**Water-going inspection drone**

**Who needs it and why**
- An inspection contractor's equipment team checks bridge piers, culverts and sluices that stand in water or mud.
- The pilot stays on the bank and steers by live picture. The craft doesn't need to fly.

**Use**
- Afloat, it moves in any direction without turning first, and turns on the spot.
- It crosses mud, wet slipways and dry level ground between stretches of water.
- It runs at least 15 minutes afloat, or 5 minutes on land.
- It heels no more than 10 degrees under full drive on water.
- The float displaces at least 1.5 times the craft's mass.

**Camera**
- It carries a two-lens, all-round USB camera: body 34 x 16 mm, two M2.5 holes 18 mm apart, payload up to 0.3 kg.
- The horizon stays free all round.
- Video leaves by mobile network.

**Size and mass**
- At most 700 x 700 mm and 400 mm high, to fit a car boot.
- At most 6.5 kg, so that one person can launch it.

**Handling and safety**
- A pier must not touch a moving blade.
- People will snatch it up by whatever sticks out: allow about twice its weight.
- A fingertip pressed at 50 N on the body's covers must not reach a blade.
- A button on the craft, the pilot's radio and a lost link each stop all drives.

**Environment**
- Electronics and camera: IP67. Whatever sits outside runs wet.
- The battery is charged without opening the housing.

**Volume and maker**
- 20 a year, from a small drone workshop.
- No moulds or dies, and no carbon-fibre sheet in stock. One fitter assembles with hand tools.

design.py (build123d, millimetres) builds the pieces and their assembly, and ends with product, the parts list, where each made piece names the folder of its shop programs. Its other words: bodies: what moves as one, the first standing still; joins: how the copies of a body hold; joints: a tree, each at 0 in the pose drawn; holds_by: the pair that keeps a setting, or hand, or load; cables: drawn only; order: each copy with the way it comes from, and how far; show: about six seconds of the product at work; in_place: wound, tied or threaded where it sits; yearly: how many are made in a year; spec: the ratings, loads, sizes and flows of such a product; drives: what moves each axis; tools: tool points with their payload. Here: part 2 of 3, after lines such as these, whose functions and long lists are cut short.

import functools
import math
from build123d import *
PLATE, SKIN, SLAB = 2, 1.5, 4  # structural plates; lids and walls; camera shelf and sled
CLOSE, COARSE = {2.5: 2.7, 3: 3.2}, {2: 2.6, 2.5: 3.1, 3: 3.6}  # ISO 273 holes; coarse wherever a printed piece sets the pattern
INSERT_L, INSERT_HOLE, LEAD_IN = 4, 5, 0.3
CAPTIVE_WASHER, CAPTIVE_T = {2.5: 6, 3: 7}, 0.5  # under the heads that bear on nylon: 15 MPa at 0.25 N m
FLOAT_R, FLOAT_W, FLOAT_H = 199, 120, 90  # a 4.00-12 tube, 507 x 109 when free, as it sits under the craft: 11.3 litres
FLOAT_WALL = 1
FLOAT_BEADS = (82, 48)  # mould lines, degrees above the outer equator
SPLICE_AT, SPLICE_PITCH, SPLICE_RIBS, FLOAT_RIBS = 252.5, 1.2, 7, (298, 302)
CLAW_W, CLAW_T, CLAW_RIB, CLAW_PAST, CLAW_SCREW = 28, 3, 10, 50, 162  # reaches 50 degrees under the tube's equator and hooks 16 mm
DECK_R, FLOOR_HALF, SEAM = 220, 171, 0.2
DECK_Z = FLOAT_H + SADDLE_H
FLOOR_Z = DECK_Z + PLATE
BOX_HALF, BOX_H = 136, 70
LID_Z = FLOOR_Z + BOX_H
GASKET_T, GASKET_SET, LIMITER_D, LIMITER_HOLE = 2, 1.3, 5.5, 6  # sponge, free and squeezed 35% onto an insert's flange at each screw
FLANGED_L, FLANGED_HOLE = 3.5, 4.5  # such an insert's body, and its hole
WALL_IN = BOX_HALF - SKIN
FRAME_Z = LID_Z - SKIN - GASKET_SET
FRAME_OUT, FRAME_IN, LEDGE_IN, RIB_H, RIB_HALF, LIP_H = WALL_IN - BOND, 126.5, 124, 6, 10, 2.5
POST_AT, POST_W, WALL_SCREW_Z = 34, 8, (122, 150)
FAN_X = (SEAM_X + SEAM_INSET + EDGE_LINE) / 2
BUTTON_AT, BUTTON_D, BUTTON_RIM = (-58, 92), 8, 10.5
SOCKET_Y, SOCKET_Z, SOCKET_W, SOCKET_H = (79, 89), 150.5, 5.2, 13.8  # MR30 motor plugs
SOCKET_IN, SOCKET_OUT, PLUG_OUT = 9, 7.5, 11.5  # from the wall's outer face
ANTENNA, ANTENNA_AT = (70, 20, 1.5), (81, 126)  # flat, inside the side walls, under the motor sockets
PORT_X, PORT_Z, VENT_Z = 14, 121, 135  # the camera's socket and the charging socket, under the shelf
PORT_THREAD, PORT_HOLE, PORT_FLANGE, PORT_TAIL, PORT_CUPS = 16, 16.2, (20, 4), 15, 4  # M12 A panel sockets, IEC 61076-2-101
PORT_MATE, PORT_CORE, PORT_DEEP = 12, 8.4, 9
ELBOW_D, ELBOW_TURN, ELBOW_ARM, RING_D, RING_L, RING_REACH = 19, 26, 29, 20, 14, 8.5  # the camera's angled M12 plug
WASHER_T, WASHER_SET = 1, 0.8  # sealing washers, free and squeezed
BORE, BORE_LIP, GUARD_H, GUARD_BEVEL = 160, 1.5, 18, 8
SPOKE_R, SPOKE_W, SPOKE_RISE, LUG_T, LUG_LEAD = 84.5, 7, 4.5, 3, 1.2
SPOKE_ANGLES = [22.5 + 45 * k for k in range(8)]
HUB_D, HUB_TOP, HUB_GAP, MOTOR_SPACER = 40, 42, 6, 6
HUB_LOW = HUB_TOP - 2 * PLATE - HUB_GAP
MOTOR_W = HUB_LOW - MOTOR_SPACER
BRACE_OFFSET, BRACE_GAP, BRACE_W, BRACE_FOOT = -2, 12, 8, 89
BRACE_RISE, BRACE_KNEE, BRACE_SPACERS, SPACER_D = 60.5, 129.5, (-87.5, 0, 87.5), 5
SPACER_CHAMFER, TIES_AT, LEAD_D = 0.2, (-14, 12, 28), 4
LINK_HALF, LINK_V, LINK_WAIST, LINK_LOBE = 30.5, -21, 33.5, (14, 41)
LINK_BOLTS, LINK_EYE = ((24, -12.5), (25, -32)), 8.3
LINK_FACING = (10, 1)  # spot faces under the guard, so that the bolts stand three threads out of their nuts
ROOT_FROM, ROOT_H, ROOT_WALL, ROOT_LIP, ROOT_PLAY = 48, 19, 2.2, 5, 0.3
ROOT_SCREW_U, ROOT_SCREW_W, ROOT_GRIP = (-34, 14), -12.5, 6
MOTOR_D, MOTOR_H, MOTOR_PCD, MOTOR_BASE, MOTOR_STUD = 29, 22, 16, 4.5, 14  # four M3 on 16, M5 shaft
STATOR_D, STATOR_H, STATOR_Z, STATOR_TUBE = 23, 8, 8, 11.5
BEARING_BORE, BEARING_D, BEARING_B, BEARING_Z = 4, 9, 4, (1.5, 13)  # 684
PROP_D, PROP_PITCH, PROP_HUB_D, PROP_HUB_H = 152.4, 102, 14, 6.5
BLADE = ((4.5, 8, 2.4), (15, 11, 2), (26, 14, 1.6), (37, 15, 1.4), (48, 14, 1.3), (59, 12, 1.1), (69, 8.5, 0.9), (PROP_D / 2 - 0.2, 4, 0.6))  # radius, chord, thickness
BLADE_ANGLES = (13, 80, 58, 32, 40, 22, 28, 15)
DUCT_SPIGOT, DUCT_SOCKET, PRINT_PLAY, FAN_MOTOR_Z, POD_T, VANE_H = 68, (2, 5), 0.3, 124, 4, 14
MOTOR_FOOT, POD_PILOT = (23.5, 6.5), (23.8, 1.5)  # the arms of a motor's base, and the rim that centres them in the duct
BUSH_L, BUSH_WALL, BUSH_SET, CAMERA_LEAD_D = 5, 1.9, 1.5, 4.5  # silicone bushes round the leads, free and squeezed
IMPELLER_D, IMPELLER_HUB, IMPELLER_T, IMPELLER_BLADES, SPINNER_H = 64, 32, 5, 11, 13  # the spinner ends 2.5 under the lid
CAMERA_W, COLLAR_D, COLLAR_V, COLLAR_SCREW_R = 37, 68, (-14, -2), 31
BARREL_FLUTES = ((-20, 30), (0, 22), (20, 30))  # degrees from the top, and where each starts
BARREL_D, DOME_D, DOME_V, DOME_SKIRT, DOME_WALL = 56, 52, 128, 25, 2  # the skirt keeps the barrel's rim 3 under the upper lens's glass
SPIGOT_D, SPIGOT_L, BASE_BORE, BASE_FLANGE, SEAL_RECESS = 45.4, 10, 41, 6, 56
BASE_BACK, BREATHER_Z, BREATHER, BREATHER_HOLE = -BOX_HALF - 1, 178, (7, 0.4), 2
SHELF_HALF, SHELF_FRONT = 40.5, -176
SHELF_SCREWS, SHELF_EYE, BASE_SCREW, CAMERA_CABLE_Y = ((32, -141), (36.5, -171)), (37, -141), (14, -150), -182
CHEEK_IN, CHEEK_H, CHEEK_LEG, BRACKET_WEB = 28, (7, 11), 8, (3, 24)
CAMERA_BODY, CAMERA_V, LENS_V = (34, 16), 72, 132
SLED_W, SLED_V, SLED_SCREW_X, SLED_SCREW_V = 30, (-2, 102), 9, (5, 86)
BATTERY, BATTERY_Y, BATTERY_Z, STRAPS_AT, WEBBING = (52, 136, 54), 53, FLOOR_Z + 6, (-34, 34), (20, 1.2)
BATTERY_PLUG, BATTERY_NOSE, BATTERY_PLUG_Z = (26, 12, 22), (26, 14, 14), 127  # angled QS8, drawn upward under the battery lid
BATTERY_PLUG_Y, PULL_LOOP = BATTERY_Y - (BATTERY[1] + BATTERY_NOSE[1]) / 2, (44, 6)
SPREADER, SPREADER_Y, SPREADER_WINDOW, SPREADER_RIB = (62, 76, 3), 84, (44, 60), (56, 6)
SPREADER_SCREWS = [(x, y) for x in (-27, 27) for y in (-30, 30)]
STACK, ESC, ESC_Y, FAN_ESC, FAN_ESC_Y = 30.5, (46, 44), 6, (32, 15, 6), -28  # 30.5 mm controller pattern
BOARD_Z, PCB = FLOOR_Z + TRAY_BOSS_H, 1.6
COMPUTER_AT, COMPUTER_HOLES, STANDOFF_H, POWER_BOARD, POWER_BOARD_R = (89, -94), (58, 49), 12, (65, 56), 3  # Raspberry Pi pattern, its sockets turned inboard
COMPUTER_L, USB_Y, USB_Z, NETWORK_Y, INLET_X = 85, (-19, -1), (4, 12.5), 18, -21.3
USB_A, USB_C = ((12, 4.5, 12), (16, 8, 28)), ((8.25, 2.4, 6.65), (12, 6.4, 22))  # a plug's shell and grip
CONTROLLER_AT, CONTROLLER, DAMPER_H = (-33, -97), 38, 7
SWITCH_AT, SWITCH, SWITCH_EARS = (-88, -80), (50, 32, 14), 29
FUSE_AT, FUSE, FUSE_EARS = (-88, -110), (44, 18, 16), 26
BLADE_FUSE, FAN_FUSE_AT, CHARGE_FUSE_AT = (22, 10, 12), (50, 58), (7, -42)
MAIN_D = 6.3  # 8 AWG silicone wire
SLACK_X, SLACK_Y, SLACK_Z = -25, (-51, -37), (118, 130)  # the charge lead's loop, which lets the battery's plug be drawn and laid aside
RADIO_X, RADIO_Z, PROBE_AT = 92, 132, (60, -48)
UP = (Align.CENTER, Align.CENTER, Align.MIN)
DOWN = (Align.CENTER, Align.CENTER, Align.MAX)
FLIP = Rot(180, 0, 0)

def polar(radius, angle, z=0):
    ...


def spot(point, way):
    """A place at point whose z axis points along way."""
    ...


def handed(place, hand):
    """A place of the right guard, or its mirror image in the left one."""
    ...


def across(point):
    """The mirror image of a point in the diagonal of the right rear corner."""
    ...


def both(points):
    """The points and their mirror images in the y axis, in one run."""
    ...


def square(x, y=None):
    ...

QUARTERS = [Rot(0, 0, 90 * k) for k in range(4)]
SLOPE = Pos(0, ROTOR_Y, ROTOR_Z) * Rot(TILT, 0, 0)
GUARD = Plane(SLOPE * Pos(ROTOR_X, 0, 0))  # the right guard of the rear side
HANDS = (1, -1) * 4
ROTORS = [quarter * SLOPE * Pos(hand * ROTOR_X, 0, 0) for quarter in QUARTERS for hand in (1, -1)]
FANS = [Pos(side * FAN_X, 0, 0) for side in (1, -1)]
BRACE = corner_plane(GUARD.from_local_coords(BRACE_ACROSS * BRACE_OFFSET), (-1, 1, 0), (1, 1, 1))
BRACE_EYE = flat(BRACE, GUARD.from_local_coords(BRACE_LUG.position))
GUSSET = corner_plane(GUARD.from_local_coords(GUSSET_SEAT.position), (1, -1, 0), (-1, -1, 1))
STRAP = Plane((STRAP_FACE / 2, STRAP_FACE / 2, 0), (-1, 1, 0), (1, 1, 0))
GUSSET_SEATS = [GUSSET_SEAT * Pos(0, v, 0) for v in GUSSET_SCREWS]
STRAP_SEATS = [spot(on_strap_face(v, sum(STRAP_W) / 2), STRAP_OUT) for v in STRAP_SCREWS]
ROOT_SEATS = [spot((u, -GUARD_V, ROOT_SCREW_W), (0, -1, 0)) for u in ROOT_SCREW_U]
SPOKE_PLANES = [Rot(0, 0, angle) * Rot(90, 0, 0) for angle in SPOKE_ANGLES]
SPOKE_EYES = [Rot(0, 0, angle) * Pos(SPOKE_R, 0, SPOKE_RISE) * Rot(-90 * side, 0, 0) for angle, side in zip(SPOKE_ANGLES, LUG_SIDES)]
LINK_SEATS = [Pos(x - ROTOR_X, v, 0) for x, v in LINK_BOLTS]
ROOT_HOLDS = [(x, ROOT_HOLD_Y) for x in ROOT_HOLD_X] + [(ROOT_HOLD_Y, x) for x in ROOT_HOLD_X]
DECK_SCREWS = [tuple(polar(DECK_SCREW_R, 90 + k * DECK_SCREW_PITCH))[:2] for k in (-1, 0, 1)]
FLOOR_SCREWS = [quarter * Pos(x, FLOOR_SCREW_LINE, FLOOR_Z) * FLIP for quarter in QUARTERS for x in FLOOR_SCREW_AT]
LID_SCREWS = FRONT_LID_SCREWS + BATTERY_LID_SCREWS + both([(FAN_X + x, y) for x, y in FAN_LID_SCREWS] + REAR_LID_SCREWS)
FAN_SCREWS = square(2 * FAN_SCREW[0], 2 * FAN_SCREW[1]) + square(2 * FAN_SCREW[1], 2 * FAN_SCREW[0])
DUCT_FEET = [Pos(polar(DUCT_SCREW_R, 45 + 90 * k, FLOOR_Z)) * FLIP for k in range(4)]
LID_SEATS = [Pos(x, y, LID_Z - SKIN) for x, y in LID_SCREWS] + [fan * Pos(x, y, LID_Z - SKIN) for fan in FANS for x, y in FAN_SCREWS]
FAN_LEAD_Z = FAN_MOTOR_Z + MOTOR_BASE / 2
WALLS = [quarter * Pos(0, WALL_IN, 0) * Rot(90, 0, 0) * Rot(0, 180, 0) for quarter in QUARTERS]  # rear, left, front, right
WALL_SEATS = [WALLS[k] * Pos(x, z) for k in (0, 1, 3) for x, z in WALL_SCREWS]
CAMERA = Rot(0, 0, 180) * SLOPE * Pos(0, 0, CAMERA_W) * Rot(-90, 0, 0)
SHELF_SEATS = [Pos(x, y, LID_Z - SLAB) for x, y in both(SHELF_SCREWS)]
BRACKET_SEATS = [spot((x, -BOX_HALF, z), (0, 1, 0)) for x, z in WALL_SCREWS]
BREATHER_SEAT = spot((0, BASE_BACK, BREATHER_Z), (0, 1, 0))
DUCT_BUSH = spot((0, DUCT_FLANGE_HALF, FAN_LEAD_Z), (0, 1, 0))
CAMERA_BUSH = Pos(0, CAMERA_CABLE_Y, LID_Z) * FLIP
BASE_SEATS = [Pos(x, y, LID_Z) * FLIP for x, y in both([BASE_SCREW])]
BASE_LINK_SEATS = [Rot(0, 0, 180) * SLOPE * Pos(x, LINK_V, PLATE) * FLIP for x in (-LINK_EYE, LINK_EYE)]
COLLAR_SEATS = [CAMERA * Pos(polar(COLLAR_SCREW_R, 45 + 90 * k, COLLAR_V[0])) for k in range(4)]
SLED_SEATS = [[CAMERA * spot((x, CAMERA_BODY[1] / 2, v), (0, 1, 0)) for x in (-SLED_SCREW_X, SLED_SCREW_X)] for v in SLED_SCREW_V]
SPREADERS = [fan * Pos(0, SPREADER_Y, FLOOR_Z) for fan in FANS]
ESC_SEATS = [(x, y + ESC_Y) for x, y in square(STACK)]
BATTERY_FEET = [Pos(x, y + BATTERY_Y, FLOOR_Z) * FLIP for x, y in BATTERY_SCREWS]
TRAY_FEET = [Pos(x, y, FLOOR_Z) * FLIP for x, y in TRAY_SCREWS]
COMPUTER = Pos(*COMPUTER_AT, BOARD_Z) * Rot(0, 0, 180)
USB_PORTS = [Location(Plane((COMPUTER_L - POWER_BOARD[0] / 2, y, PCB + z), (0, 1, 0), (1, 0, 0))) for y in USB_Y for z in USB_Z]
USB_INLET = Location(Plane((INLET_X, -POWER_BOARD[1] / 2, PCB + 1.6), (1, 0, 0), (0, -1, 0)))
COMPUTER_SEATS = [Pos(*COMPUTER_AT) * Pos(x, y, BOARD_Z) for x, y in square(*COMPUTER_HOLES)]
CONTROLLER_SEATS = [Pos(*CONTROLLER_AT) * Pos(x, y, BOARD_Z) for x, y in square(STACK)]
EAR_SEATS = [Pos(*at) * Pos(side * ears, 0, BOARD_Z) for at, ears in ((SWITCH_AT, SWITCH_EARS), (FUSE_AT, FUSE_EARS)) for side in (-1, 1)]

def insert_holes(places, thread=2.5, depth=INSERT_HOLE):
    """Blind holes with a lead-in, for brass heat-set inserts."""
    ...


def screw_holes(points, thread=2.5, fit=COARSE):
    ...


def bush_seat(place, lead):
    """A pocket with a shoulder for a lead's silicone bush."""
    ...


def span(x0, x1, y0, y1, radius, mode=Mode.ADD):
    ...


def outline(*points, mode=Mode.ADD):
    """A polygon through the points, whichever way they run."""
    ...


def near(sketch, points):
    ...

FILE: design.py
def make_power_board():
    """5 V and 12 V rails, stop circuit and leak alarm."""
    with BuildPart() as board:
        with BuildSketch():
            RectangleRounded(*POWER_BOARD, POWER_BOARD_R)
            screw_holes(square(*COMPUTER_HOLES), fit=CLOSE)
        extrude(amount=PCB)
    return board.part


# ---------------------------------------------------------------- camera
def make_camera_bracket():
    """Two cheeks under the shelf, bolted through the front wall to the frame's posts."""
    top, foot, leg = LID_Z - SLAB, WALL_SCREW_Z[0] - 5, -BOX_HALF - CHEEK_LEG
    with BuildPart() as bracket:
        with BuildSketch(Plane.YZ) as cheek:
            outline((-BOX_HALF, top), (SHELF_FRONT + 1, top), (SHELF_FRONT + 1, top - CHEEK_H[0]), (leg, top - CHEEK_H[1]), (leg, foot), (-BOX_HALF, foot))
            fillet(near(cheek, [(leg, top - CHEEK_H[1])]), 5)
        extrude(amount=SHELF_HALF, both=True)
        with BuildSketch(Plane.XY.offset(foot)):
            span(-CHEEK_IN, CHEEK_IN, SHELF_FRONT - 5, -BOX_HALF - BRACKET_WEB[0], 3)
        extrude(amount=top - foot, mode=Mode.SUBTRACT)
        with Locations((0, leg, top - BRACKET_WEB[1])):  # room for the two sockets
            Box(2 * CHEEK_IN, 4 * CHEEK_LEG, top - foot, align=DOWN, mode=Mode.SUBTRACT)
        insert_holes(SHELF_SEATS + BRACKET_SEATS)
    return bracket.part


def make_camera_shelf():
    with BuildPart() as shelf:
        with BuildSketch():
            span(-SHELF_HALF, SHELF_HALF, SHELF_FRONT, -BOX_HALF - 2 * SEAM, 3)
            screw_holes(both([*SHELF_SCREWS, BASE_SCREW, SHELF_EYE]))
        extrude(amount=SLAB)
    return shelf.part


def make_camera_base():
    """A slanted stub that stands on the shelf and leans on the front link plate."""
    face, axis = COLLAR_V[0], Plane(CAMERA)
    with BuildPart() as room:
        with Locations(CAMERA * Pos(0, 0, face + SPIGOT_L)):
            Cylinder(BASE_BORE / 2, 100, align=DOWN)
        split(bisect_by=Plane.XY.offset(LID_Z + 6))
        split(bisect_by=Plane.XZ.offset(3 - BASE_BACK))
    with BuildPart() as base:
        with Locations(CAMERA * Pos(0, 0, face - GASKET_SET)):
            Cylinder(BARREL_D / 2 - 2, 90, align=DOWN)
        split(bisect_by=Plane.XY.offset(LID_Z))
        split(bisect_by=Plane.XZ.offset(-BASE_BACK))
        with BuildSketch(Plane(CAMERA * Rot(90, 0, 0))):  # the flange with its gasket's recess, and the spigot
            outline((0, face - BASE_FLANGE), (COLLAR_D / 2, face - BASE_FLANGE), (COLLAR_D / 2, face), (SEAL_RECESS / 2, face), (SEAL_RECESS / 2, face - GASKET_SET),
                    (SPIGOT_D / 2, face - GASKET_SET), (SPIGOT_D / 2, face + SPIGOT_L - 1.5), (SPIGOT_D / 2 - 0.6, face + SPIGOT_L), (0, face + SPIGOT_L))
        revolve(axis=Axis(axis.origin, axis.z_dir))
        with Locations(CAMERA * Pos(0, CAMERA_W - PLATE, LINK_V)):  # the pad on the link plate
            Box(2 * LINK_EYE + 9, 12, 10, align=(Align.CENTER, Align.MAX, Align.CENTER))
        add(room.part, mode=Mode.SUBTRACT)
        with BuildSketch(Plane(CAMERA * Pos(0, CAMERA_BODY[1] / 2, 0) * Rot(90, 0, 0))):  # the lug for the sled
            outline(*both([(SLED_W / 2, SLED_SCREW_V[0] + 6), (SLED_W / 2, face + SPIGOT_L), (BASE_BORE / 2 + 0.2, face + SPIGOT_L - 1), (BASE_BORE / 2 + 0.2, face)]))
        extrude(amount=6)
        bush_seat(CAMERA_BUSH, CAMERA_LEAD_D)
        with Locations(BREATHER_SEAT):
            Cylinder(BREATHER_HOLE / 2, 4, align=DOWN, mode=Mode.SUBTRACT)
        insert_holes(BASE_SEATS + BASE_LINK_SEATS + SLED_SEATS[0])
        insert_holes(COLLAR_SEATS, 2)
    return base.part


def make_camera_barrel():
    foot, shoulder = COLLAR_V
    end, bore, seat = DOME_V - DOME_SKIRT, SPIGOT_D / 2 + PRINT_PLAY, DOME_D / 2 - DOME_WALL - PRINT_PLAY
    with BuildPart() as barrel:
        with BuildSketch(Plane.XZ):
            outline((bore, foot + 1), (bore + 0.5, foot), (COLLAR_D / 2, foot), (COLLAR_D / 2, shoulder - 1), (COLLAR_D / 2 - 1, shoulder), (BARREL_D / 2, shoulder), (DOME_D / 2, end), (seat, end),
                    (seat, end + 4.5), (seat - 0.5, end + 5), (seat - 1.6, end + 5), (seat - 1.6, end - 2), (DOME_D / 2 - 2, end - 5), (BARREL_D / 2 - 2, shoulder + 4), (bore, shoulder))
        revolve(axis=Axis.Z)
        with BuildSketch(Plane.XY.offset(foot)):  # four grips round the screws
            Circle(COLLAR_D / 2 + 1)
            Circle(COLLAR_D / 2 - 2, mode=Mode.SUBTRACT)
            for angle in (0, 90):
                Rectangle(2 * COLLAR_D, 34, rotation=angle, mode=Mode.SUBTRACT)
        extrude(amount=shoulder - foot - 1)
        with Locations((0, 0, foot)):
            with PolarLocations(COLLAR_SCREW_R, 4, 45):
                Cylinder(COARSE[2] / 2, 8, align=UP, mode=Mode.SUBTRACT)
                with Locations((0, 0, 8)):
                    Cylinder(2.2, shoulder - foot - 8, align=UP, mode=Mode.SUBTRACT)
        for angle, start in BARREL_FLUTES:  # three shallow flutes on top
            with BuildSketch(Plane(Rot(0, 0, angle) * Pos(0, (BARREL_D - (BARREL_D - DOME_D) * start / end) / 2 - 0.8, start) * Rot(-90, 0, 0))):
                SlotOverall(22, 1.2, rotation=90)
            extrude(amount=2, mode=Mode.SUBTRACT)
    return barrel.part


def make_barrel_seal():
    """A flat sponge ring between base and collar, squeezed 35%."""
    with BuildPart() as seal:
        with BuildSketch():
            Circle(SEAL_RECESS / 2 - PRINT_PLAY)
            Circle(SPIGOT_D / 2 + PRINT_PLAY, mode=Mode.SUBTRACT)
        extrude(amount=GASKET_T)
    return seal.part


def make_camera_sled():
    """Carries the camera and the satellite receiver in the barrel."""
    with BuildPart() as sled:
        with BuildSketch():
            span(-SLED_W / 2, SLED_W / 2, *SLED_V, 3)
            screw_holes([(side * SLED_SCREW_X, v) for side in (-1, 1) for v in SLED_SCREW_V])
        extrude(amount=SLAB)
    return sled.part


# ---------------------------------------------------------------- bought pieces
CAP_HEADS = {2: (3.8, 2, 1.5), 2.5: (4.5, 2.5, 2), 3: (5.5, 3, 2.5)}  # ISO 4762: across, high, key
BUTTON_HEADS = {2.5: (4.7, 1.4, 1.5), 3: (5.7, 1.65, 2)}  # ISO 7380
PITCHES = {2.5: 0.45, 3: 0.5}
WASHER_SCREWS = {"Bracket screw": (2.5, 14), "Fan motor screw": (3, 8), "Spoke bolt": (3, 10), "Root screw": (3, 12), "Link bolt": (3, 25), "Hold-down screw": (3, 25)}


@functools.cache
def make_screw(thread, length, button=False):
    head, high, key = (BUTTON_HEADS if button else CAP_HEADS)[thread]
    with BuildPart() as screw:
        with BuildSketch(Plane.XZ):
            crown = [(head / 2, 0.3), (0.38 * head, 0.7 * high), (0.22 * head, high)] if button else [(head / 2, high - 0.3), (head / 2 - 0.3, high)]
            outline((0, -length), (thread / 2, -length), (thread / 2, 0), (head / 2, 0), *crown, (0, high))
        revolve(axis=Axis.Z)
        with BuildSketch(Plane.XY.offset(high)):
            RegularPolygon(key / 2, 6, major_radius=False)
        extrude(amount=-0.55 * high, mode=Mode.SUBTRACT)
    return screw.part


@functools.cache
def make_washer_screw(thread, length):
    """A cap screw with a captive washer, ISO 10644; z = 0 is under the washer."""
    blank = make_screw(thread, length)
    with BuildPart() as screw:
        with Locations((0, 0, CAPTIVE_T)):
            add(blank)
        Cylinder(CAPTIVE_WASHER[thread] / 2, CAPTIVE_T, align=UP)
    return screw.part


@functools.cache
def make_lock_nut(thread):
    flats, hexagon, high = {3: (5.5, 2.4, 4), 5: (8, 4.7, 6.2)}[thread]  # ISO 7040
    with BuildPart() as nut:
        with BuildSketch():
            RegularPolygon(flats / 2, 6, major_radius=False, rotation=30)
        extrude(amount=hexagon)
        with Locations((0, 0, hexagon)):
            Cone(0.47 * flats, 0.4 * flats, high - hexagon, align=UP)
        Cylinder(thread / 2, high, align=UP, mode=Mode.SUBTRACT)
    return nut.part


@functools.cache
def make_insert(thread, length=INSERT_L):
    with BuildPart() as insert:
        Cylinder((thread + 1) / 2, length, align=DOWN)
        Cylinder(thread / 2, length, align=DOWN, mode=Mode.SUBTRACT)
    return insert.part


@functools.cache
def make_flanged_insert():
    with BuildPart() as insert:
        Cylinder(LIMITER_D / 2, GASKET_SET, align=DOWN)
        Cylinder(1.75, GASKET_SET + FLANGED_L, align=DOWN)
        Cylinder(1.25, GASKET_SET + FLANGED_L, align=DOWN, mode=Mode.SUBTRACT)  # M2.5
    return insert.part


def make_sealing_washer(bore, outside):
    with BuildPart() as washer:
        Cylinder(outside / 2, WASHER_T)
        Cylinder(bore / 2, WASHER_T, mode=Mode.SUBTRACT)
    return washer.part


def make_bush(lead):
    with BuildPart() as bush:
        Cylinder(lead / 2 + BUSH_WALL, BUSH_L, align=DOWN)
        Cylinder(lead / 2, BUSH_L, align=DOWN, mode=Mode.SUBTRACT)
    return bush.part


def make_breather():
    with BuildPart() as patch:
        Cylinder(BREATHER[0] / 2, BREATHER[1], align=UP)
    return patch.part


def make_motor_base():
    with BuildPart() as base:
        with BuildSketch():
            for angle in (0, 90):
                SlotOverall(*MOTOR_FOOT, rotation=angle)
            Circle(STATOR_TUBE / 2 + 1)
            with PolarLocations(MOTOR_PCD / 2, 4):
                Circle(1.5, mode=Mode.SUBTRACT)
        extrude(amount=MOTOR_BASE)
        Cylinder(STATOR_TUBE / 2, BEARING_Z[1] + BEARING_B, align=UP)
        Cylinder(BEARING_D / 2 - 0.7, MOTOR_H, align=UP, mode=Mode.SUBTRACT)
        Cylinder(BEARING_D / 2, BEARING_Z[0] + BEARING_B, align=UP, mode=Mode.SUBTRACT)
        with Locations((0, 0, BEARING_Z[1])):
            Cylinder(BEARING_D / 2, BEARING_B, align=UP, mode=Mode.SUBTRACT)
    return base.part


def make_motor_stator():
    with BuildPart() as stator:
        with Locations((0, 0, STATOR_Z + STATOR_H / 2)):
            Cylinder(STATOR_D / 2, STATOR_H)  # the teeth's tips
            Cylinder(STATOR_D / 2 - 1, STATOR_H + 4.5)  # the coils stand out above and below
            Cylinder(STATOR_TUBE / 2, MOTOR_H, mode=Mode.SUBTRACT)
            with PolarLocations(STATOR_D / 2 - 1.5, 12):
                Box(6, 0.9, MOTOR_H, mode=Mode.SUBTRACT)
    return stator.part


def make_motor_bearing():
    with BuildPart() as bearing:
        Cylinder(BEARING_D / 2, BEARING_B, align=UP)
        Cylinder(BEARING_BORE / 2 + 0.02, BEARING_B, align=UP, mode=Mode.SUBTRACT)
    return bearing.part


def make_motor_bell():
    """Bell, fourteen magnets, shaft and clip."""
    r, shaft, deck = MOTOR_D / 2, BEARING_BORE / 2, MOTOR_H - 2.7
    rim, clip, boss = MOTOR_BASE + 0.5, BEARING_Z[0] - 0.05, BEARING_Z[1] + BEARING_B + 0.05
    with BuildPart() as bell:
        with BuildSketch(Plane.XZ):
            outline((0, 0.6), (3, 0.6), (3, clip), (shaft, clip), (shaft, boss), (3, boss), (3, deck), (r - 1.5, deck), (r - 1.5, rim), (r, rim), (r, 15.5), (r - 0.5, 16), (r - 0.5, MOTOR_H - 1.8), (r - 1.3, MOTOR_H - 1),
                    (5.5, MOTOR_H - 1), (5.5, MOTOR_H), (2.5, MOTOR_H), (2.5, MOTOR_H + MOTOR_STUD - 0.5), (2, MOTOR_H + MOTOR_STUD), (0, MOTOR_H + MOTOR_STUD))
        revolve(axis=Axis.Z)
        with Locations((0, 0, STATOR_Z + STATOR_H / 2)):
            with PolarLocations(STATOR_D / 2 + 0.3, 14):
                Box(1.4, 4.2, STATOR_H, align=(Align.MIN, Align.CENTER, Align.CENTER))
        with Locations((0, 0, deck)):
            with PolarLocations(9.2, 6):
                Cylinder(3, 2, align=UP, mode=Mode.SUBTRACT)  # air windows
    return bell.part


def blade_section(radius, chord, thickness, angle, hand, height=0):
    """A cambered section; the leading edge stands higher."""
    centre, ahead = Vector(radius, 0, height), Vector(0, hand * math.cos(angle), math.sin(angle)) * chord / 2
    up = Vector(0, -hand * math.sin(angle), math.cos(angle))
    nose, tail, land = centre + ahead - up * thickness / 2, centre - ahead - up * thickness / 2, up * 0.3
    return Wire([Edge.make_three_point_arc(nose + land, centre + up * thickness * 0.7, tail + land), Edge.make_line(tail + land, tail),
                 Edge.make_three_point_arc(tail, centre - up * thickness * 0.3, nose), Edge.make_line(nose, nose + land)])


def make_propeller(hand):
    """Three blades; hand 1 lifts when it turns anticlockwise."""
    blade = Solid.make_loft([blade_section(r, chord, thick, min(math.atan(PROP_PITCH / (2 * math.pi * r)), math.radians(24)), hand) for r, chord, thick in BLADE])
    with BuildPart() as propeller:
        Cylinder(PROP_HUB_D / 2, PROP_HUB_H, rotation=(0, 0, 60))
        with PolarLocations(0, 3):
            add(blade)
        Cylinder(2.5, PROP_HUB_H, mode=Mode.SUBTRACT)
    return propeller.part


def make_impeller(hand):
    hub = IMPELLER_HUB / 2
    blade = Solid.make_loft([blade_section(r, chord, 1, math.radians(angle), hand, -2.7) for r, chord, angle in ((hub - 0.9, 9.5, 60), (24, 12.5, 46), (IMPELLER_D / 2 - 0.5, 13.5, 37))])
    with BuildPart() as impeller:
        with BuildSketch(Plane.XZ):
            outline((2.5, 0), (hub - 1.1, 0), (hub - 1.1, -8), (hub, -8), (hub, IMPELLER_T - 2.5), (9, IMPELLER_T), (2.5, IMPELLER_T))
        revolve(axis=Axis.Z)
        with PolarLocations(0, IMPELLER_BLADES, 180 / IMPELLER_BLADES):
            add(blade)
    return impeller.part


def make_spinner():
    with BuildPart() as spinner:
        with BuildSketch(Plane.XZ):
            with BuildLine():
                Polyline((0, SPINNER_H), (0, 9.5), (2.5, 9.5), (2.5, 0), (7, 0), (7, 3))
                Spline((7, 3), (3, SPINNER_H - 2.5), (0, SPINNER_H), tangents=((0, 1), (-1, 0)))
            make_face()
        revolve(axis=Axis.Z)
    return spinner.part


def make_float():
    tube, crown = FLOAT_H / 2, FLOAT_R + (FLOAT_W - FLOAT_H) / 2
    with BuildPart() as ribs:  # the splice
        with BuildSketch(Plane.XZ):
            with Locations((crown, tube)):
                Circle(tube + 0.3)
                Circle(tube - 0.5, mode=Mode.SUBTRACT)
            outline((crown, tube), (crown + 12, 2 * tube + 5), (crown + 2 * tube, 2 * tube), (crown + 2 * tube, 0), (crown + 20, -5), mode=Mode.INTERSECT)
        revolve(axis=Axis.Z, revolution_arc=0.15)
    with BuildPart() as ring:
        with BuildSketch(Plane.XZ):
            with Locations((FLOAT_R, tube)):
                SlotOverall(FLOAT_W, FLOAT_H)
            with Locations(*[Vector(crown, tube) + polar(tube - 0.2, angle) for angle in FLOAT_BEADS]):
                Circle(0.5)
            with Locations((FLOAT_R, tube)):
                SlotOverall(FLOAT_W - 2 * FLOAT_WALL, FLOAT_H - 2 * FLOAT_WALL, mode=Mode.SUBTRACT)
        revolve(axis=Axis.Z)
        with Locations(*[Rot(0, 0, SPLICE_AT + k * SPLICE_PITCH) for k in range(SPLICE_RIBS)], *[Rot(0, 0, angle) for angle in FLOAT_RIBS]):
            add(ribs.part)
        with Locations(spot(polar(FLOAT_R - FLOAT_W / 2 + 0.5, 45, tube), polar(-1, 45))):  # the valve
            Cone(8, 5, 8, align=UP)
            Cylinder(3.8, 32, align=UP)
    return ring.part


def make_motor_socket():
    with BuildPart() as socket:
        with BuildSketch(Plane.XY.offset(-SOCKET_IN)):
            SlotOverall(SOCKET_H, SOCKET_W, rotation=90)
        extrude(amount=SOCKET_IN + SOCKET_OUT)
        with Locations((0, 0, -SKIN)):  # the bead of epoxy that seals it in the wall
            Box(SOCKET_W + 3, SOCKET_H + 3, 1.5, align=DOWN)
        with BuildSketch(Plane.XY.offset(SOCKET_OUT)):
            SlotOverall(SOCKET_H - 1.6, SOCKET_W - 1.6, rotation=90)
        extrude(amount=-6, mode=Mode.SUBTRACT)
    return socket.part


def make_motor_plug():
    with BuildPart() as plug:
        with BuildSketch(Plane.XY.offset(SOCKET_OUT)):
            SlotOverall(SOCKET_H, SOCKET_W, rotation=90)
        extrude(amount=PLUG_OUT - SOCKET_OUT)
        with BuildSketch(Plane.XY.offset(SOCKET_OUT)):
            SlotOverall(SOCKET_H - 1.56, SOCKET_W - 1.56, rotation=90)  # 0.04 tight in the socket
        extrude(amount=-5.5)
    return plug.part


def make_cable_tie():
    """Round a brace strip and the motor lead under it."""
    high = BRACE_W + LEAD_D + 0.2
    with BuildPart() as tie:
        with BuildSketch(Plane.YZ):
            with Locations((BRACE_W / 2 - high / 2, 0)):
                RectangleRounded(high + 2, LEAD_D + 2.2, 1.4)
                with Locations((0, -LEAD_D / 2 - 2.4)):
                    Rectangle(4.5, 3.6)
                RectangleRounded(high, LEAD_D + 0.2, 0.5, mode=Mode.SUBTRACT)
        extrude(amount=1.25, both=True)
    return tie.part


def hexagon(flats, z, high):
    with BuildSketch(Plane.XY.offset(z), mode=Mode.PRIVATE) as sketch:
        RegularPolygon(flats / 2, 6, major_radius=False)
    extrude(sketch.sketch, high)


def make_panel_nut(thread, flats, high):
    with BuildPart() as nut:
        hexagon(flats, -high, high)
        Cylinder(thread / 2, high, align=DOWN, mode=Mode.SUBTRACT)
    return nut.part


def make_antenna():
    """A flat antenna on its foam tape."""
    with BuildPart() as antenna:
        Box(*ANTENNA, align=DOWN)
    return antenna.part


@functools.cache
def make_port():
    """An M12 panel socket with female contacts; its insert and solder ends are plain."""
    flange, face = PORT_FLANGE
    with BuildPart() as socket:
        Cylinder(flange / 2, face, align=UP)
        chamfer(socket.edges().sort_by(Axis.Z)[-1], 0.4)
        Cylinder(PORT_THREAD / 2, PORT_TAIL, align=DOWN)
        with Locations((0, 0, face)):
            Cylinder(PORT_MATE / 2, PORT_DEEP, align=DOWN, mode=Mode.SUBTRACT)
        with Locations((0, 0, -PORT_TAIL - PORT_CUPS)):
            Cylinder(PORT_CORE / 2, PORT_CUPS + PORT_TAIL + face - 0.5, align=UP)
    return socket.part


def make_camera_plug():
    """The angled body of the M12 plug; the lead leaves along x."""
    with BuildPart() as plug:
        Cylinder(5, RING_L, align=UP)
        with Locations((0, 0, RING_L)):
            Cylinder(ELBOW_D / 2, ELBOW_TURN + ELBOW_D / 2 - RING_L, align=UP)
        fillet(plug.edges().sort_by(Axis.Z)[-1], 1.5)
        with Locations(spot((0, 0, ELBOW_TURN), (1, 0, 0))):
            Cylinder(ELBOW_D / 2 - 1.8, ELBOW_ARM, align=UP)
        Cylinder(PORT_CORE / 2 + 0.15, PORT_DEEP, align=UP, mode=Mode.SUBTRACT)
    return plug.part


def make_camera_plug_ring():
    with BuildPart() as ring:
        Cylinder(PORT_MATE / 2, RING_REACH, align=UP)
        with Locations((0, 0, RING_REACH)):
            Cylinder(RING_D / 2, RING_L - RING_REACH, align=UP)
        Cylinder(5.1, RING_L, align=UP, mode=Mode.SUBTRACT)
    return ring.part


def make_charge_cap():
    with BuildPart() as cap:
        Cylinder(PORT_MATE / 2, RING_REACH, align=UP)
        hexagon(15, RING_REACH, RING_L - RING_REACH)
        Cylinder(PORT_CORE / 2 + 0.15, PORT_DEEP, align=UP, mode=Mode.SUBTRACT)
    return cap.part


def make_vent():
    with BuildPart() as vent:  # M12 x 1.5
        hexagon(16, 0, 3)
        with BuildSketch(Plane.XZ):
            outline((3.5, -8), (6, -8), (6, 3), (7.5, 3), (7.5, 6), (6.5, 7), (0, 7), (0, 4), (3.5, 4))
        revolve(axis=Axis.Z)
    return vent.part


def make_button_body():
    thread, rim = BUTTON_D / 2, BUTTON_RIM / 2
    with BuildPart() as body:  # M8 x 0.75
        with BuildSketch(Plane.XZ):
            outline((0, -18), (thread - 0.5, -18), (thread - 0.5, -12), (thread, -12), (thread, 0), (rim, 0), (rim, 0.5), (rim - 0.7, 1.2), (3, 1.2), (3, -2.5), (0, -2.5))
        revolve(axis=Axis.Z)
        with Locations((-2, 0, -18), (2, 0, -18)):
            Box(0.5, 2.2, 5, align=DOWN)
    return body.part


def make_button():
    with BuildPart() as button:
        with Locations((0, 0, -1)):
            Cylinder(2.95, 2.6, align=UP)
        fillet(button.edges().sort_by(Axis.Z)[-1], 0.25)
    return button.part


def make_dome():
    with BuildPart() as dome:
        with BuildSketch(Plane.XZ):
            for radius, mode in ((DOME_D / 2, Mode.ADD), (DOME_D / 2 - DOME_WALL, Mode.SUBTRACT)):
                with Locations((0, -DOME_SKIRT)):
                    SlotCenterToCenter(2 * DOME_SKIRT, 2 * radius, rotation=90, mode=mode)
            with Locations((0, -DOME_SKIRT)):
                Rectangle(DOME_D, DOME_D, align=(Align.MIN, Align.MIN), mode=Mode.INTERSECT)
        revolve(axis=Axis.Z)
    return dome.part


def make_camera():
    """Two fisheye lenses back to back."""
    width, thick = CAMERA_BODY
    with BuildPart() as camera:
        with BuildSketch(Plane.XZ):
            span(-width / 2, width / 2, CAMERA_V, LENS_V + 13, 11)
        extrude(amount=thick / 2, both=True)
        with Locations(*[spot((0, side * thick / 2, LENS_V), (0, side, 0)) for side in (-1, 1)]):
            Cone(11, 10, 4, align=UP)
            with Locations((0, 0, -2)):
                Sphere(10.5)
        with Locations(*[spot((x, thick / 2, SLED_SCREW_V[1]), (0, 1, 0)) for x in (-SLED_SCREW_X, SLED_SCREW_X)]):
            Cylinder(1.25, 5, align=DOWN, mode=Mode.SUBTRACT)
    return camera.part


def make_module(length, width, high):
    """A sleeved electronics module that is stuck down with tape."""
    with BuildPart() as module:
        Box(length, width, high, align=UP)
        chamfer(module.edges().group_by(Axis.Z)[-1], 1)
    return module.part


def make_satellite_receiver():
    with BuildPart() as receiver:
        Box(22, 22, 4, align=UP)
        Box(18, 18, 8, align=UP)  # the patch antenna
    return receiver.part


def make_battery():
    with BuildPart() as battery:
        Box(*BATTERY, align=UP)
        fillet(battery.edges().filter_by(Axis.Y), 3)
        with Locations((0, BATTERY_PLUG_Y - BATTERY_Y, BATTERY_PLUG_Z - BATTERY_Z)):  # the socket looks up
            Box(*BATTERY_NOSE, align=DOWN)
            Box(BATTERY_PLUG[0] - 3, BATTERY_PLUG[1] - 3, 10, align=DOWN, mode=Mode.SUBTRACT)
        with BuildSketch(Plane.YZ):  # the webbing loop that it is lifted by
            with Locations((0, BATTERY[2])):
                RectangleRounded(PULL_LOOP[0], 2 * PULL_LOOP[1], 5)
                RectangleRounded(PULL_LOOP[0] - 2 * WEBBING[1], 2 * (PULL_LOOP[1] - WEBBING[1]), 5 - WEBBING[1], mode=Mode.SUBTRACT)
        extrude(amount=WEBBING[0] / 2, both=True)
    return battery.part


def make_battery_plug():
    with BuildPart() as plug:
        Box(*BATTERY_PLUG, align=UP)
        chamfer(plug.edges().filter_by(Axis.Z), 1.5)
        Box(BATTERY_PLUG[0] - 2.96, BATTERY_PLUG[1] - 2.96, 9, align=DOWN)  # 0.04 tight in the socket
    return plug.part


def make_battery_strap():
    low, top = FLOOR_Z + 2, BATTERY_Z + BATTERY[2]
    with BuildPart() as strap:
        with BuildSketch(Plane.XZ):
            with Locations((0, (low + top) / 2)):
                RectangleRounded(BATTERY[0] + 2 * WEBBING[1], top - low + 2 * WEBBING[1], 1.5)
                Rectangle(BATTERY[0], top - low, mode=Mode.SUBTRACT)
        extrude(amount=WEBBING[0] / 2, both=True)
    return strap.part


def make_rotor_controller():
    """Four channels, lying on its own heat plate."""
    with BuildPart() as board:
        with BuildSketch():
            RectangleRounded(*ESC, 3)
            screw_holes(square(STACK), 3, CLOSE)
        extrude(amount=4)
        with Locations((0, 0, 4)):
            with GridLocations(7, 7.5, 6, 3):
                Box(5, 6, 1, align=UP)  # the bridges' transistors
            with Locations((0, ESC[1] / 2 - 5, 0)):
                Cylinder(5, 16, align=UP)  # the capacitor
            with Locations((0, 3 - ESC[1] / 2, 0)):
                Box(12, 4, 3, align=UP)  # the signals' socket
    return board.part

def make_flight_controller():
    with BuildPart() as board:
        with BuildSketch():
            RectangleRounded(CONTROLLER, CONTROLLER, 3)
            screw_holes(square(STACK), 3, CLOSE)
        extrude(amount=PCB)
        with Locations((0, 0, PCB)):
            Box(14, 14, 1.5, align=UP)
            with PolarLocations(CONTROLLER / 2 - 2.5, 4):
                Box(5, 20, 4, align=UP)  # sockets
    return board.part


def make_damper():
    with BuildPart() as damper:
        Cylinder(3.2, DAMPER_H, align=UP)
        Cylinder(1.5, 4, align=DOWN)
        with Locations((0, 0, DAMPER_H)):
            Cylinder(1.5, 4.2, align=DOWN, mode=Mode.SUBTRACT)
    return damper.part


def make_video_computer():
    end = COMPUTER_L - POWER_BOARD[0] / 2
    with BuildPart() as board:
        with BuildSketch():
            span(end - COMPUTER_L, end, -POWER_BOARD[1] / 2, POWER_BOARD[1] / 2, POWER_BOARD_R)
            screw_holes(square(*COMPUTER_HOLES), fit=CLOSE)
        extrude(amount=PCB)
        with Locations((0, 0, PCB)):
            Box(16, 16, 6, align=UP)  # the processor's heat sink
            with Locations((0, COMPUTER_HOLES[1] / 2)):
                Box(50, 5, 8, align=UP)  # pin header, not used
            with Locations(*[(end, y) for y in (*USB_Y, NETWORK_Y)]):
                Box(18, 14.5, 16, align=(Align.MAX, Align.CENTER, Align.MIN))  # two double USB-A sockets, and the network's
        with Locations(USB_INLET):  # 5 V comes in by USB-C
            Box(9, 3.2, 7.4, align=DOWN)
            Box(*USB_C[0], align=DOWN, mode=Mode.SUBTRACT)
        with Locations(*USB_PORTS):
            Box(*USB_A[0], align=DOWN, mode=Mode.SUBTRACT)
    return board.part


def make_usb_plug(shell, grip):
    wide, high, long = grip
    with BuildPart() as plug:
        with BuildSketch():
            RectangleRounded(wide, high, 0.3 * high)
        extrude(amount=long - 9)
        with Locations((0, 0, long - 9)):
            Cone(3, 2.2, 9, align=UP)  # strain relief
        Box(shell[0] + 0.04, shell[1] + 0.04, shell[2], align=DOWN)  # 0.04 tight in the socket
    return plug.part


def make_standoff(thread, flats, length, stud, depth):
    with BuildPart() as standoff:
        hexagon(flats, 0, length)
        Cylinder(thread / 2, stud, align=DOWN)
        with Locations((0, 0, length)):
            Cylinder(thread / 2, depth, align=DOWN, mode=Mode.SUBTRACT)
    return standoff.part


def make_eared_case(size, ears):
    """The main switch or the fuse holder: a case with two ears."""
    with BuildPart() as case:
        with BuildSketch():
            SlotCenterToCenter(2 * ears, 8)
            screw_holes(both([(ears, 0)]))
        extrude(amount=PLATE)
        with BuildSketch():
            RectangleRounded(size[0], size[1], 2)
        extrude(amount=size[2])
        chamfer(case.edges().group_by(Axis.Z)[-1], 1)
    return case.part


# ---------------------------------------------------------------- where every copy sits
def on(frames, places):
    return [frame * place for frame in frames for place in places]


def on_guards(places):
    return [rotor * handed(place, hand) for rotor, hand in zip(ROTORS, HANDS) for place in places]


def lifted(places, height):
    return [place * Pos(0, 0, height) for place in places]


def at(points, z):
    return [Pos(x, y, z) for x, y in points]


HERE = [Location()]
HUBS = [rotor * Rot(0, 0, hand * SPOKE_ANGLES[0]) for rotor, hand in zip(ROTORS, HANDS)]
MOTORS = on(HUBS, [Pos(0, 0, MOTOR_W) * FLIP]) + on(FANS, [Pos(0, 0, FAN_MOTOR_Z) * Rot(0, 0, 45)])
MOTOR_HOLES = [Pos(polar(MOTOR_PCD / 2, 90 * k)) for k in range(4)]
PROPELLERS = [rotor * Pos(0, 0, MOTOR_W - MOTOR_H - PROP_HUB_H / 2) * Rot(0, 0, 90 - hand * (90 - angle)) for rotor, hand, angle in zip(ROTORS, HANDS, BLADE_ANGLES)]
BRACES = on(QUARTERS, [Location(BRACE)])
BRACE_FACES = [Pos(0, 0, BRACE_GAP / 2 + PLATE), Rot(0, 180, 0) * Pos(0, 0, BRACE_GAP / 2 + PLATE)]
MIRRORS = ((1, 1), (-1, 1), (-1, -1), (1, -1))
SOCKETS = [wall * Pos(y, z, SKIN) for wall in WALLS[1::2] for y, z in both([(y, SOCKET_Z) for y in SOCKET_Y])]
ANTENNAS = [wall * Pos(side * ANTENNA_AT[0], ANTENNA_AT[1]) for wall, side in zip(WALLS[1::2], (-1, 1))]  # toward the rear, near the radios
PORTS = [WALLS[2] * Pos(side * PORT_X, PORT_Z, SKIN + WASHER_SET) for side in (-1, 1)]  # the camera's, and the charger's
PORT_PLUGS = [port * Pos(0, 0, PORT_FLANGE[1] - RING_REACH) * Rot(0, 0, 180) for port in PORTS]
VENT, BUTTON = WALLS[0] * Pos(0, VENT_Z, SKIN + WASHER_SET), Pos(*BUTTON_AT, LID_Z + WASHER_SET)
LID, POWER_Z = Pos(0, 0, LID_Z - SKIN), BOARD_Z + PCB + STANDOFF_H

PLACES = {
    "Float": HERE,
    "Saddle": QUARTERS,
    "Saddle insert": on(QUARTERS, at(DECK_SCREWS + [(0, CLAW_SCREW)], DECK_Z)),
    "Hold-down insert": on(QUARTERS, at(both(ROOT_HOLDS[:2]), DECK_Z)),
    "Floor": [Pos(0, 0, DECK_Z)],
    "Deck segment": lifted(QUARTERS, DECK_Z),
    "Deck screw": on(QUARTERS, at(DECK_SCREWS, FLOOR_Z)),
    "Claw screw": on(QUARTERS, at([(0, CLAW_SCREW)], FLOOR_Z)),
    "Box frame": HERE,
    "Frame insert": FLOOR_SCREWS + WALL_SEATS,
    "Lid insert": LID_SEATS,
    "Frame screw": lifted(FLOOR_SCREWS, PLATE),
    "Rear wall": [WALLS[0]],
    "Front wall": [WALLS[2]],
    "Side wall": WALLS[1::2],
    "Wall screw": lifted(WALL_SEATS, SKIN),
    "Motor socket": SOCKETS,
    "Motor plug": SOCKETS,
    "Antenna": ANTENNAS,
    "Camera socket": PORTS[:1],
    "Charge socket": PORTS[1:],
    "Socket seal": lifted(PORTS, -WASHER_SET / 2),
    "Socket nut": lifted(PORTS, -SKIN - WASHER_SET),
    "Camera plug": PORT_PLUGS[:1],
    "Camera plug ring": PORT_PLUGS[:1],
    "Charge cap": PORT_PLUGS[1:],
    "Vent": [VENT],
    "Lock ring": lifted([VENT], -SKIN - WASHER_SET),
    "Panel seal": lifted([VENT], -WASHER_SET / 2),
    "Lid gasket": [Pos(0, 0, FRAME_Z)],
    "Front lid": [LID],
    "Battery lid": [LID],
    "Fan lid": [FANS[0] * LID, FANS[1] * LID * Rot(0, 0, 180)],
    "Rear lid": [LID],
    "Button lid": [LID],
    "Lid screw": at(LID_SCREWS, LID_Z),
    "Fan lid screw": on(FANS, at(FAN_SCREWS, LID_Z)),
    "Button body": [BUTTON],
    "Button": [BUTTON],
    "Button seal": lifted([BUTTON], -WASHER_SET / 2),
    "Button nut": lifted([BUTTON], -SKIN - WASHER_SET),
    "Duct": FANS,
    "Duct insert": on(FANS, DUCT_FEET),
    "Duct gasket": lifted(FANS, FLOOR_Z),
    "Duct bush": on(FANS, [DUCT_BUSH]),
    "Duct screw": lifted(on(FANS, DUCT_FEET), PLATE),
    "Fan motor screw": on(MOTORS[8:], [hole * Pos(0, 0, -POD_T) * FLIP for hole in MOTOR_HOLES]),
    "Impeller right": lifted(MOTORS[8:9], MOTOR_H),
    "Impeller left": lifted(MOTORS[9:], MOTOR_H),
    "Spinner": lifted(MOTORS[8:], MOTOR_H + IMPELLER_T),
    "Heat spreader": SPREADERS,
    "Spreader screw": on(SPREADERS, [Pos(x, y, -PLATE) * FLIP for x, y in SPREADER_SCREWS]),
    "Rotor controller": on(SPREADERS, [Pos(0, ESC_Y, SPREADER[2])]),
    "Controller screw": on(SPREADERS, at(ESC_SEATS, SPREADER[2] + 4)),
    "Fan controller": on(SPREADERS, [Pos(0, FAN_ESC_Y, SPREADER[2])]),
    "Fan fuse": [Pos(side * FAN_FUSE_AT[0], FAN_FUSE_AT[1], FLOOR_Z) * Rot(0, 0, 90) for side in (1, -1)],
    "Charge fuse": [Pos(*CHARGE_FUSE_AT, FLOOR_Z)],
    "Battery tray": HERE,
    "Battery tray insert": BATTERY_FEET,
    "Tray screw": lifted(BATTERY_FEET + TRAY_FEET, PLATE),
    "Battery": [Pos(0, BATTERY_Y, BATTERY_Z)],
    "Battery strap": [Pos(0, BATTERY_Y + y) for y in STRAPS_AT],
    "Battery plug": [Pos(0, BATTERY_PLUG_Y, BATTERY_PLUG_Z)],
    "Board tray": HERE,
    "Board tray insert": COMPUTER_SEATS + EAR_SEATS + TRAY_FEET,
    "Damper insert": CONTROLLER_SEATS,
    "Damper": CONTROLLER_SEATS,
    "Flight controller": [Pos(*CONTROLLER_AT, BOARD_Z + DAMPER_H)],
    "Damper screw": lifted(CONTROLLER_SEATS, DAMPER_H + PCB),
    "Video computer": [COMPUTER],
    "USB plug": on([COMPUTER], USB_PORTS[1:]),  # modem, flight controller, camera
    "Inlet plug": [COMPUTER * USB_INLET],
    "Standoff": lifted(COMPUTER_SEATS, PCB),
    "Power board": [Pos(*COMPUTER_AT, POWER_Z)],
    "Board screw": lifted(COMPUTER_SEATS, 2 * PCB + STANDOFF_H) + lifted(EAR_SEATS, PLATE),
    "Main switch": [Pos(*SWITCH_AT, BOARD_Z)],
    "Fuse holder": [Pos(*FUSE_AT, BOARD_Z)],
    "Command receiver": [Pos(-RADIO_X, WALL_IN, RADIO_Z) * Rot(90, 0, 0)],
    "Modem": [Pos(RADIO_X, WALL_IN, RADIO_Z) * Rot(90, 0, 0)],
    "Leak probe": [Pos(*PROBE_AT, FLOOR_Z)],
    "Camera bracket": HERE,
    "Bracket insert": SHELF_SEATS + BRACKET_SEATS,
    "Bracket screw": lifted(BRACKET_SEATS, BOX_HALF - FRAME_IN),
    "Camera shelf": [Pos(0, 0, LID_Z - SLAB)],
    "Shelf screw": lifted(SHELF_SEATS, SLAB),
    "Camera base": HERE,
    "Base insert": BASE_SEATS + BASE_LINK_SEATS + SLED_SEATS[0],
    "Collar insert": COLLAR_SEATS,
    "Camera bush": [CAMERA_BUSH],
    "Barrel breather": [BREATHER_SEAT],
    "Base screw": lifted(BASE_SEATS, SLAB),
    "Pad screw": lifted(BASE_LINK_SEATS, PLATE),
    "Camera sled": [CAMERA * Pos(0, CAMERA_BODY[1] / 2 + SLAB, 0) * Rot(90, 0, 0)],
    "Sled screw": lifted(SLED_SEATS[0] + SLED_SEATS[1], SLAB),
    "Camera": [CAMERA],
    "Satellite receiver": [CAMERA * Pos(0, CAMERA_BODY[1] / 2, 40) * Rot(90, 0, 0)],
    "Barrel seal": [CAMERA * Pos(0, 0, COLLAR_V[0] - GASKET_SET)],
    "Camera barrel": [CAMERA],
    "Collar screw": lifted(COLLAR_SEATS, 8),
    "Dome": [CAMERA * Pos(0, 0, DOME_V)],
    "Root bracket": QUARTERS,
    "Hold-down screw": on(QUARTERS, at(ROOT_HOLDS, FLOOR_Z + ROOT_H)),
    "Guard right": ROTORS[::2],
    "Guard left": ROTORS[1::2],
    "Guard insert": on_guards(GUSSET_SEATS + STRAP_SEATS),
    "Root insert": on_guards(ROOT_SEATS),
    "Root screw": on_guards(lifted(ROOT_SEATS, ROOT_GRIP)),
    "Gusset": on(QUARTERS, [Location(GUSSET)]),
    "Corner strap": on(QUARTERS, [Location(STRAP)]),
    "Gusset screw": on_guards(lifted(GUSSET_SEATS, PLATE)),
    "Strap screw": on_guards(lifted(STRAP_SEATS, SKIN)),
    "Link plate": on(QUARTERS, [SLOPE]),
    "Link bolt": on_guards([seat * Pos(0, 0, LINK_FACING[1] - GUARD_H) * FLIP for seat in LINK_SEATS]),
    "Link nut": on_guards(lifted(LINK_SEATS, PLATE)),
    "Brace strip": on(BRACES, lifted(BRACE_FACES, -PLATE)),
    "Brace spacer": on(BRACES, [Pos(s, BRACE_RISE, -BRACE_GAP / 2) for s in BRACE_SPACERS]),
    "Brace screw": on(BRACES, on(BRACE_FACES, [Pos(s, BRACE_RISE) for s in BRACE_SPACERS])),
    "Brace bolt": on(BRACES, on(BRACE_FACES[:1], at(both([BRACE_EYE]), 0))),
    "Brace nut": on(BRACES, on(BRACE_FACES[1:], at(both([BRACE_EYE]), 0))),
    "Cable tie": on(BRACES[::2], [Pos(s, BRACE_RISE, -(BRACE_GAP + PLATE) / 2) for s in TIES_AT]) + on(BRACES[1::2], [Pos(-s, BRACE_RISE, -(BRACE_GAP + PLATE) / 2) for s in TIES_AT]),
    "Spoke": on(ROTORS, lifted(SPOKE_PLANES, -PLATE / 2)),
    "Spoke bolt": on_guards(lifted(SPOKE_EYES, PLATE / 2 + LUG_T)),
    "Spoke nut": on_guards([eye * Pos(0, 0, -PLATE / 2) * FLIP for eye in SPOKE_EYES]),
    "Hub plate": on(HUBS, [Pos(0, 0, HUB_LOW), Pos(0, 0, HUB_TOP - PLATE)]),
    "Motor spacer": on(HUBS, lifted(MOTOR_HOLES, MOTOR_W)),
    "Hub spacer": lifted(HUBS, HUB_LOW + PLATE),
    "Motor screw": on(HUBS, lifted(MOTOR_HOLES, HUB_TOP)),
    "Motor base": MOTORS,
    "Motor stator": MOTORS,
    "Motor bearing": on(MOTORS, [Pos(0, 0, z) for z in BEARING_Z]),
    "Motor bell": MOTORS,
    "Propeller right": PROPELLERS[::2],
    "Propeller left": PROPELLERS[1::2],
    "Propeller nut": lifted(MOTORS[:8], MOTOR_H + PROP_HUB_H),
}


def copies(name, piece):
    return [place * piece for place in PLACES[name]]


def named(name, share=0, of=1):
    """The names of one of so many equal shares of a piece's copies."""
    count = len(PLACES[name]) // of
    return [f"{name}-{share * count + k + 1}" for k in range(count)]


def axis_of(place, way=1):
    return [round(way * c, 4) + 0.0 for c in Plane(place).z_dir]


def put(name, share=0, of=1, way=1, travel=30):
    """Steps that bring copies in along their own axes, or all from one side."""
    sides = {}
    for copy in named(name, share, of):
        side = way if isinstance(way, list) else axis_of(PLACES[name][int(copy.rpartition("-")[2]) - 1], way)
        sides.setdefault(tuple(side), []).append(copy)
    return [{"put": some, "from": list(side), "travel": travel} for side, some in sides.items()]


def sidle(name, share, of, travel, side):
    """Steps that bring nuts in from one side, and then along their bolts."""
    return [{"put": step["put"], "path": [[travel * c for c in step["from"]], [40 * c for c in side]]} for step in put(name, share, of)]


def group(name, steps, side, travel):
    return [{"group": name, "steps": steps}, {"put": ["@" + name], "from": list(side), "travel": travel}]


def turned(k, *way):
    return [round(c, 4) + 0.0 for c in (QUARTERS[k % 4] * Pos(*way)).position]


def motor_pieces(k):
    return [f"Motor base-{k + 1}", f"Motor stator-{k + 1}", *named("Motor bearing", k, len(MOTORS)), f"Motor bell-{k + 1}"]


def by_hand(piece, k):
    return f"{piece} {'right' if HANDS[k] > 0 else 'left'}-{k // 2 + 1}"


def rotor_steps(k):
    up = axis_of(ROTORS[k])
    down = axis_of(ROTORS[k], -1)
    spokes = [{"put": [spoke], "from": [round(c, 4) + 0.0 for c in Plane(ROTORS[k] * plane).x_dir], "travel": 10} for spoke, plane in zip(named("Spoke", k, 8), SPOKE_PLANES)]
    spider = [{"put": [f"Hub spacer-{k + 1}"]}, *spokes, *put("Hub plate", 2 * k, 16, down, 50), *put("Hub plate", 2 * k + 1, 16),
              *group(f"motor {k + 1}", [{"put": motor_pieces(k)}, *put("Motor spacer", k, 8)], down, 50), *put("Motor screw", k, 8)]
    return [{"put": [by_hand("Guard", k)]}, *put("Guard insert", k, 8), *put("Root insert", k, 8), *group(f"spider {k + 1}", spider, up, 60), *put("Spoke bolt", k, 8, travel=14), *sidle("Spoke nut", k, 8, 5.5, up),
            {"put": [by_hand("Propeller", k)], "from": down, "travel": 40}, *put("Propeller nut", k, 8)]


def corner_steps(k):
    steps = [{"put": [f"Root bracket-{k + 1}"]}]
    pair = (2 * k, (2 * k - 1) % 8)
    for n in pair:
        steps += group(f"rotor {n + 1}", rotor_steps(n), turned(n // 2, *GUARD.y_dir), 40) + put("Root screw", n, 8)
    steps += put("Gusset", k, 4) + put("Corner strap", k, 4) + [step for screw in ("Gusset screw", "Strap screw") for n in pair for step in put(screw, n, 8)]
    brace = [{"put": named("Brace strip", 2 * k, 8)}, *put("Brace spacer", k, 4, -1), *put("Brace strip", 2 * k + 1, 8), *put("Brace screw", k, 4)]
    return steps + group(f"brace {k + 1}", brace, turned(k, *BRACE.y_dir), 60) + put("Brace bolt", k, 4) + sidle("Brace nut", k, 4, 6.3, turned(k, *BRACE.y_dir))


def fan_steps(k):
    return [{"put": [f"Duct-{k + 1}"]}, *put("Duct insert", k, 2), *put("Duct gasket", k, 2, -1), *put("Duct bush", k, 2), {"put": motor_pieces(8 + k), "from": [0, 0, 1], "travel": 50}, *put("Fan motor screw", k, 2),
            *put(("Impeller right", "Impeller left")[k], travel=40), *put("Spinner", k, 2)]


def lead(d, finish, *corners):
    """A cable through the corners, each rounded to a little over three diameters."""
    points, through = [Vector(corner) for corner in corners], []
    ways = [(b - a).normalized() for a, b in zip(points, points[1:])]
    through.append((points[0], ways[0]))
    for point, before, after in zip(points[1:], ways, ways[1:]):
        reach = 3.1 * d * math.tan(math.radians(before.get_angle(after) / 2))
        through += [(point - before * reach, before), (point + after * reach, after)]
    through.append((points[-1], ways[-1]))
    return {"d": d, "finish": finish, "through": [["frame", [round(c, 2) for c in point], [round(c, 4) for c in way]] for point, way in through]}


def loop(d, finish, start, end, z, *between):
    """A cable that leaves one terminal upward, runs at height z and comes down on another."""
    return lead(d, finish, start, (*start[:2], z), *[(*point, z)[:3] for point in between], (*end[:2], z), end)


def on_copy(name, x, y, z, k=0):
    """A point of a piece, where its copy sits."""
    return (PLACES[name][k] * Pos(x, y, z)).position


def motor_leads():
    """Each rotor's three phases: from the motor to the plug, and from the socket to the controller."""
    out, w, pad = BOX_HALF + PLUG_OUT, MOTOR_W - MOTOR_BASE / 2, FLOOR_Z + SPREADER[2] + 4
    under = (BRACE_RISE - (BRACE_W + LEAD_D) / 2, -(BRACE_GAP + PLATE) / 2)
    far = [GUARD.from_local_coords(p) for p in (polar(7, 247.5, w), polar(19, 247.5, w), polar(42, 266, w + 8))] + [BRACE.from_local_coords((s, *under)) for s in (40, -30)]
    far += [(out + 13, SOCKET_Y[0], 178), (out + 13, SOCKET_Y[0], SOCKET_Z), (out, SOCKET_Y[0], SOCKET_Z)]
    close = [across(GUARD.from_local_coords(p)) for p in (polar(7, 247.5, w), polar(25, 247.5, w), polar(44, 272, w - 2))] + [(out + 11, SOCKET_Y[1], SOCKET_Z), (out, SOCKET_Y[1], SOCKET_Z)]
    inside, outer, inner = BOX_HALF - SOCKET_IN, FAN_X + ESC[0] / 2 - 1.5, FAN_X - ESC[0] / 2 + 1.5
    runs = [[(sx * p.X, sy * p.Y, p.Z) for p in map(Vector, run)] for sx, sy in MIRRORS for run in (far, close)]
    for side in (1, -1):
        for y, lane, stop in zip(SOCKET_Y, (50, 45), (78, 86)):
            runs.append([(side * inside, y, SOCKET_Z), (side * outer, y, SOCKET_Z), (side * outer, y, pad)])
            runs.append([(side * x, yy, z) for x, yy, z in ((inside, -y, SOCKET_Z), (lane, -y, SOCKET_Z), (lane, stop - 36, SOCKET_Z), (inner, stop, SOCKET_Z), (inner, stop, pad))])
        turn = SPREADER_Y + FAN_ESC_Y - 3
        runs.append([(side * FAN_X, 7, FAN_LEAD_Z), (side * FAN_X, turn, FAN_LEAD_Z), (side * FAN_X, turn, FLOOR_Z + SPREADER[2] + FAN_ESC[2])])
    return [lead(LEAD_D, "black rubber", *run) for run in runs]


def supply_leads():
    plug, high = BATTERY_PLUG_Y - BATTERY_PLUG[1] / 2, BATTERY_PLUG_Z + BATTERY_PLUG[2] - 7
    switch, fuse, blade, pad = BOARD_Z + SWITCH[2], BOARD_Z + FUSE[2], FLOOR_Z + BLADE_FUSE[2], FLOOR_Z + SPREADER[2] + 4
    end, back, low = SWITCH_AT[0] + SWITCH[0] / 2, SWITCH_AT[1] + SWITCH[1] / 2, BOARD_Z + SWITCH[2] / 2
    edge, flat_on, fan = FAN_X - ESC[0] / 2 + 2.5, pad + MAIN_D / 2, SPREADER_Y + FAN_ESC_Y
    red, black = "red rubber", "black rubber"
    cables = [
        lead(MAIN_D, red, (6, plug, high), (6, -72, high), (-74, FUSE_AT[1], high), (-74, FUSE_AT[1], fuse)),
        loop(MAIN_D, red, (-102, FUSE_AT[1], fuse), (-102, -70, switch), high),
        lead(MAIN_D, black, (-6, plug, high), (-6, -54, high), (-80, -80, high), (-80, -80, switch)),
        lead(2.5, red, on_copy("Charge socket", 0, 0, -PORT_TAIL - PORT_CUPS), (PORT_X, -107, PORT_Z), (PORT_X, -107, 139), (PORT_X, CHARGE_FUSE_AT[1], 139), (PORT_X, CHARGE_FUSE_AT[1], blade)),
        lead(2.5, red, (0, CHARGE_FUSE_AT[1], blade), (0, CHARGE_FUSE_AT[1], SLACK_Z[0]), *[(SLACK_X, y, z) for y, z in zip(SLACK_Y, SLACK_Z)], (0, SLACK_Y[1], SLACK_Z[1]), (0, plug, SLACK_Z[1])),
    ]
    for finish, lane, y, start, turn in ((red, 33, 104, -70, -52), (black, 41, 96, -79, -45)):
        cables.append(lead(MAIN_D, finish, (start, back, low), (start, turn, low), (-lane, turn + 22, low), (-lane, y, flat_on), (-edge, y, flat_on)))
    for finish, lane, y, start, turn in ((red, 33, 104, -67, -53), (black, 41, 96, -74, -60)):
        cables.append(lead(MAIN_D, finish, (end, start, low), (-25, start, low), (0, turn, low), (lane, turn, low), (lane, y, flat_on), (edge, y, flat_on)))
    for side in (1, -1):  # each fan controller's feed
        cables += [loop(2.5, red, (side * edge, 70, pad), (side * FAN_FUSE_AT[0], FAN_FUSE_AT[1] + 7, blade), 119),
                   loop(2.5, red, (side * FAN_FUSE_AT[0], FAN_FUSE_AT[1] - 7, blade), (side * (FAN_X - 13), fan - 3, pad + 2), 119),
                   loop(2.5, black, (side * (FAN_X + 21), 72, pad), (side * (FAN_X + 13), fan - 3, pad + 2), 119)]
    return cables
